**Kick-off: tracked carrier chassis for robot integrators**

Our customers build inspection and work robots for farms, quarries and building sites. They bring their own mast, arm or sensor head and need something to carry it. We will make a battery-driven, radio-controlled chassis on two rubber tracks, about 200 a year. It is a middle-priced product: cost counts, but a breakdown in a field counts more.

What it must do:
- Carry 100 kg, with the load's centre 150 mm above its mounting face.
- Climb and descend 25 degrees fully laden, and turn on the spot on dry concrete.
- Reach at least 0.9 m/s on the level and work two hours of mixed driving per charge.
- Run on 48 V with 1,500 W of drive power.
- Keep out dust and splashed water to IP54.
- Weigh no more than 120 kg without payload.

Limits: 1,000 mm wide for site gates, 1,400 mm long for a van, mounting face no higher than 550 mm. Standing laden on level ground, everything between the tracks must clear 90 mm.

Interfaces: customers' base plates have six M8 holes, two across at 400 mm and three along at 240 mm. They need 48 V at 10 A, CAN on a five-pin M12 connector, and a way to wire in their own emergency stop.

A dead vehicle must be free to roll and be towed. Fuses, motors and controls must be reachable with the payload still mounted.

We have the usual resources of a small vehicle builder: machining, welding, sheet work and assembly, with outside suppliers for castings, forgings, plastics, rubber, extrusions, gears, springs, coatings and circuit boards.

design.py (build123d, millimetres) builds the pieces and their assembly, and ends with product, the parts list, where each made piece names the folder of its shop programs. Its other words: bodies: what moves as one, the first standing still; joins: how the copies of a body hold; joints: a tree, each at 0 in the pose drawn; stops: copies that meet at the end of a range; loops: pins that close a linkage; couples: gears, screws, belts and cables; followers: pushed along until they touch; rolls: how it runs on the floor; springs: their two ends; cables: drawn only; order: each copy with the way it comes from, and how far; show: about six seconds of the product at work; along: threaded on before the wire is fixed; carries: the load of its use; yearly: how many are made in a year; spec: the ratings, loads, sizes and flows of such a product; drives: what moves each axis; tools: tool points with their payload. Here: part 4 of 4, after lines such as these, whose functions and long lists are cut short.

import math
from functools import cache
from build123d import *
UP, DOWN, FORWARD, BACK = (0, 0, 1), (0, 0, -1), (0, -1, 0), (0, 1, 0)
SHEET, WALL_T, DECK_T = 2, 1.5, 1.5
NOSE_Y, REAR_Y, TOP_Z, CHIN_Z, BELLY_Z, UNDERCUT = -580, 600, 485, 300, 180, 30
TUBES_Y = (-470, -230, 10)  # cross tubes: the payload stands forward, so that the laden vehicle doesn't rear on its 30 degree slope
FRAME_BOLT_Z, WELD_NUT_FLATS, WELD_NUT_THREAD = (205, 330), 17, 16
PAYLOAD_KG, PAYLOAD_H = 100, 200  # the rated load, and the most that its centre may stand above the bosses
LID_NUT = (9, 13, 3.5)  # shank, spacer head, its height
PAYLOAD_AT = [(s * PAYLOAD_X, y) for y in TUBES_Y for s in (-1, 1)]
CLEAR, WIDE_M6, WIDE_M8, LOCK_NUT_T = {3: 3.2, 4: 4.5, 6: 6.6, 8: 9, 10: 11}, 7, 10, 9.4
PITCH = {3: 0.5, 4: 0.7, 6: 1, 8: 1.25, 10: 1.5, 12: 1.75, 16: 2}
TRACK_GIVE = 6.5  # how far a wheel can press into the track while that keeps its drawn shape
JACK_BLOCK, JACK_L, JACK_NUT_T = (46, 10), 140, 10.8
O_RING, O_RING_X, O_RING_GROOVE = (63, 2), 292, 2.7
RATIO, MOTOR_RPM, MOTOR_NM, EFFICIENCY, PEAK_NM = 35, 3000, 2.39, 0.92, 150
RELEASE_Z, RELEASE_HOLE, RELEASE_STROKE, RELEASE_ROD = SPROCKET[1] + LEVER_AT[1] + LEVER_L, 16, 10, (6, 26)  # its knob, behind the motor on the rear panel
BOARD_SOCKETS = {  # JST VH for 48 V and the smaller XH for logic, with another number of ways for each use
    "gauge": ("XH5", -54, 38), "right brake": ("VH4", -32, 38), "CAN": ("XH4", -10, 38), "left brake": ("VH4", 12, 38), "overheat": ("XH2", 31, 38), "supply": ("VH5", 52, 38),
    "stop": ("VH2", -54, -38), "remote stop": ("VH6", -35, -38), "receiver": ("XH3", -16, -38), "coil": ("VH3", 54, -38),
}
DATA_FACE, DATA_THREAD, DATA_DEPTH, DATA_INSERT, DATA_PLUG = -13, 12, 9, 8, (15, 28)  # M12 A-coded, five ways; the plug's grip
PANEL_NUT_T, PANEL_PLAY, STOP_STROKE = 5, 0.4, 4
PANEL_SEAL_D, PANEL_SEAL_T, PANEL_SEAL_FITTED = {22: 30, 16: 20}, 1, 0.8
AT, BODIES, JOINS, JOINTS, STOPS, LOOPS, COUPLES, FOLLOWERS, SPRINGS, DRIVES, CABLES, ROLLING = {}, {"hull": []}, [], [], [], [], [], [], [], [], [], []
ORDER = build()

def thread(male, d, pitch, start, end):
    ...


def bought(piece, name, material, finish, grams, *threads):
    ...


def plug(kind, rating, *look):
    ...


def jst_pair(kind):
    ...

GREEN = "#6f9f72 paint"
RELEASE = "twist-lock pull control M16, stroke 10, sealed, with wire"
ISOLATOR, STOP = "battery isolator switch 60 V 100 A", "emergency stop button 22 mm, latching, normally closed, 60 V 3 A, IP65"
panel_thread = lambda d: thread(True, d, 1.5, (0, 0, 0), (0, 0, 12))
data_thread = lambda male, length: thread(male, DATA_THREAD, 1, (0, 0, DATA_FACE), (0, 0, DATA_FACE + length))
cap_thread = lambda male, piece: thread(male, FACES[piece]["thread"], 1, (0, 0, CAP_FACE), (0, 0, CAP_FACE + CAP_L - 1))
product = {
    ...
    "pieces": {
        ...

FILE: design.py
        **bought("Shunt regulator", "braking chopper, switches at 54.4 V, 50 A, for an outside resistor", "aluminium", "aluminium", 130),
        **bought("Braking resistor", "flat aluminium-housed braking resistor 1.3 ohm, 1000 W on a heat sink, with silicone leads and thermal cut-out switch at 200 C", "aluminium", "aluminium", 950),
        **bought("Receiver", "radio receiver 2.4 GHz, 9 channels, serial output, 5 V", "plastic", "black plastic", 15),
        **bought("Isolator", ISOLATOR, "plastic", "black plastic", 110, thread(True, 22, 1.5, (0, 0, SHEET), (0, 0, -9))),
        **bought("Isolator key", ISOLATOR, "plastic", "red plastic", 8),
        **bought("Stop button", STOP, "plastic", "yellow plastic", 35, panel_thread(22)),
        **bought("Stop knob", STOP, "plastic", "red plastic", 12),
        **bought("Charge socket", "keyed panel charging socket, 3 finger-safe female contacts, 60 V 15 A, IP65", "zinc", "nickel", 35, panel_thread(22), cap_thread(True, "Charge socket")),
        **bought("Payload socket", "keyed panel socket, 2 finger-safe female contacts, 60 V 20 A, IP65", "zinc", "nickel", 35, panel_thread(22), cap_thread(True, "Payload socket")),
        **bought("Stop socket", "keyed panel socket M16, 2 finger-safe female contacts, 60 V 3 A, IP65", "zinc", "nickel", 18, panel_thread(16), cap_thread(True, "Stop socket")),
        **bought("Charge cap", "sealing screw cap M24 x 1, IP65", "plastic", "black plastic", 4, cap_thread(False, "Charge socket")),
        **bought("Loop plug", "keyed and sealed bridging plug M16 x 1, 2 pins, 60 V 3 A, IP65", "plastic", "yellow plastic", 4, cap_thread(False, "Stop socket")),
        **bought("Release control", RELEASE, "brass", "nickel", 30, panel_thread(RELEASE_HOLE)),
        **bought("Release knob", RELEASE, "plastic", "yellow plastic", 18),
        **bought("Charge gauge", "panel battery gauge 22 mm, 12 V, IP65", "plastic", "black plastic", 20, panel_thread(22)),
        **bought("Data socket", "panel socket M12 A-coded, 5 pins, CAN", "brass", "nickel", 20, panel_thread(16), data_thread(False, DATA_DEPTH)),
        **bought("Data plug", "sealed CAN terminating plug M12 A-coded, 5 pins, 120 ohm, IP67", "plastic", "black plastic", 10, data_thread(True, DATA_DEPTH - 1)),
        **bought("Vent plug", "membrane vent plug M16 x 1.5, 600 l/h at 70 mbar, IP67", "plastic", "black plastic", 5, panel_thread(16)),
        **bought("Antenna", "puck antenna 2.4 GHz, through-hole", "plastic", "black plastic", 40, panel_thread(16)),
        **{k: v for d in (16, 22) for k, v in bought(f"Panel nut M{d}", f"panel nut M{d} x 1.5", "brass", "nickel", d // 2, thread(False, d, 1.5, (0, 0, 0), (0, 0, PANEL_NUT_T))).items()},
        **{k: v for d, outside in PANEL_SEAL_D.items() for k, v in bought(f"Panel seal {d}", f"flat seal {d} x {outside} x {PANEL_SEAL_T}, EPDM", "rubber", "black rubber", 0.3).items()},
        **plug("power", "4 poles, 45 A", "zinc", "nickel", 45),
        **plug("payload", "2 poles, 60 V 20 A", "plastic", "black plastic", 20),
        **plug("charge", "2 poles, 60 V 15 A", "plastic", "black plastic", 15),
        **plug("sensor", "12 poles, 30 V", "plastic", "black plastic", 12),
        **plug("brake", "4 poles, 60 V 3 A", "plastic", "black plastic", 6),
        **{k: v for kind, *_ in BOARD_SOCKETS.values() for k, v in jst_pair(kind).items()},
        **bought("Cable lug", "angled cable lug M6", "copper", "tin", 7),
        **bought("Cable clip", "self-adhesive cable clip 44 x 12", "plastic", "black plastic", 5),
        **bought("Weld nut", "closed-end hexagon weld nut M10", "steel", GREEN, 26, thread(False, 10, 1.5, (0, 0, 0), (0, 0, WELD_NUT_THREAD))),
        **bought("Rivet nut", "closed-end rivet nut M8, sealed under its head", "steel", "zinc steel", 8, thread(False, 8, 1.25, (0, 0, 1), (0, 0, -18))),
        **bought("Lid nut", "closed-end rivet nut M6 with 3.5 spacer head, sealed under its head", "steel", "zinc steel", 7, thread(False, 6, 1, (0, 0, LID_NUT[2] - 7), (0, 0, LID_NUT[2] - 19))),
        **{k: v for length, grams in ((35, 21), (40, 23))
           for k, v in bought(f"Flange bolt M8x{length}", f"hexagon flange bolt DIN 6921 M8x{length}, 8.8, with threadlocker", "steel", "zinc steel", grams, thread(True, 8, PITCH[8], (0, 0, 0), (0, 0, -length))).items()},
        **bought("Lock nut M8", "flange lock nut DIN 6926 M8", "steel", "zinc steel", 7, thread(False, 8, PITCH[8], (0, 0, 0), (0, 0, LOCK_NUT_T))),
        **bought("Wide washer M8", "washer ISO 7093 M8", "steel", "zinc steel", 6),
        # The bearings are sealed (2RS), and every screw here but the lid's, the hatch's, the jack's and the terminals' goes in with threadlocker; the catalogue's names leave that out
        **{piece: {"bought": name} for piece, name in {
            "Drive bearing outer ring": "BEARING 6205", "Drive bearing inner ring": "BEARING 6205",
            "Bolt M10x25": "ISO4017 M10x25", "Screw M10x25": "ISO7380 M10x25", "Jack screw": f"ISO4017 M12x{JACK_L}", "Jack nut": "ISO4032 M12", "O-ring": f"ORING {O_RING[0]}x{O_RING[1]}",
            "Screw M8x50": "ISO4762 M8x50", "Screw M6x20": "ISO4762 M6x20", "Keeper screw": "ISO4762 M6x10", "Screw M6x10": "ISO7380 M6x10", "Screw M6x16": "ISO7380 M6x16",
            "Screw M4x8": "ISO7045 M4x8", "Screw M3x6": "ISO7045 M3x6",
            "Clinch nut M6": "CLINCH M6", "Clinch nut M4": "CLINCH M4", "Standoff": "STANDOFF M3x10"}.items()},
    },
    "bodies": BODIES,
    "joins": JOINS,
    "joints": JOINTS,
    "stops": STOPS,
    "loops": LOOPS,
    "couples": COUPLES,
    "followers": FOLLOWERS,
    "springs": SPRINGS,
    "drives": DRIVES,
    # It runs on its two tracks, each driven by its own sprocket, and all the lower wheels roll inside them
    "rolls": {"along": FORWARD, "wheels": ROLLING, "driven_by": "right rear wheel outer"},
    "tools": [{"on": "Cross tube-2", "at": (0, TUBES_Y[1], TOP_Z), "payload_kg": PAYLOAD_KG}],  # the middle of the six payload bosses, which bear the load
    "carries": [{"on": [f"Payload boss-{k + 1}" for k in range(len(PAYLOAD_AT))], "newtons": 1000}],
    # Rails:
    #   48 V, 80 A (both drives at their peak take 69): battery - main fuse - isolator - contactor - branch fuses; back by the minus block. 10 mm2, as is every lead that only the main fuse guards.
    #   48 V, 35 A, three times: branch fuses - each driver, and the shunt regulator; back by the minus block. 4 mm2.
    #   48 V, 2 A: contactor's input terminal - 5 A control fuse - the board's 2 A fuse; through the stop socket's loop, and last through the stop button, it feeds coil, brakes and precharge.
    #   48 V, 15 A for the payload: the same terminal - 15 A fuse - payload socket, which carries nothing else; back by the minus block. 4 mm2.
    #   Precharge, 0.5 A: the board's relay, 100 ohms and a diode, which keeps the bus from feeding back past the stop - 5 A branch fuse.
    #   Charge, 10 A to 53.3 V: charge socket - 15 A fuse - main fuse - battery, whose BMS guards this and the braking current alike; back by the minus block. 4 mm2 as far as the 15 A fuse.
    #   Braking, 42 A peak and 25 A rms: shunt regulator, from 54.4 V - resistor, whose heat sink sheds the 830 W of a laden descent of 30 degrees at 1 m/s, should the tilt sensor misread, when a full or cold pack refuses them. 4 mm2.
    #   12 V, 1 A and 5 V, 0.3 A: the board's two switching converters, for relay, gauge, controller, tilt sensor and receiver.
    # Each motor: its driver (20 A, 45 A peak), by the orange cable; its encoder and Hall sensors: that driver, by the green cable.
    # Each brake and the contactor's coil: a transistor on the board, by a grey cable. The brakes' release switches lie in the coil's feed, so it can't drive with a brake lifted by hand.
    # Stop socket and stop button: the board's six-way and two-way stop headers, in series, by the yellow cables; the controller reads the loop behind each. The resistor's thermal switch: the board, by the thin white cable; it halts the vehicle.
    # A stop, or the loss of the supply, opens the contactor at once. The board's capacitors then keep brakes and controller up for about 0.9 s, while the drivers, living on the braking current,
    #   slow the tracks at 1.2 m/s2: with the load's centre at PAYLOAD_H that leaves the vehicle upright on 30 degrees. The controller sets the brakes at standstill, or as soon as the bus sags or a driver fails; without it they fall in when the capacitors are empty.
    # Drivers and data socket: CAN from the board, which has a TVS array at its header, by the violet cables; the board ends the bus at one end, and the data plug or the payload at the other. Shunt regulator: on the blocks, behind the contactor.
    "cables": CABLES,  # a cable of several cores is drawn as its sheath
    "order": ORDER,
    "show": [
        {"move": {"right drive": 360, "left drive": 360}, "seconds": 2},
        {"move": {"right front arm": -12, "left front arm": -12, "right middle arm": 12, "left middle arm": 12, "right rear arm": 12, "left rear arm": 12, "right tension": TRACK_GIVE, "left tension": TRACK_GIVE}, "seconds": 1},
        {"move": {"right front arm": 0, "left front arm": 0, "right middle arm": 0, "left middle arm": 0, "right rear arm": 0, "left rear arm": 0, "right tension": 0, "left tension": 0}, "seconds": 1},
        {"move": {"right drive": 0, "left drive": 0}, "seconds": 2},
    ],
    "spec": {"grams": 120000, "volts": 48, "watts": 1500, "ip": 54, "loads": [{"joint": "right drive", "newton_metres": PEAK_NM}]},
}
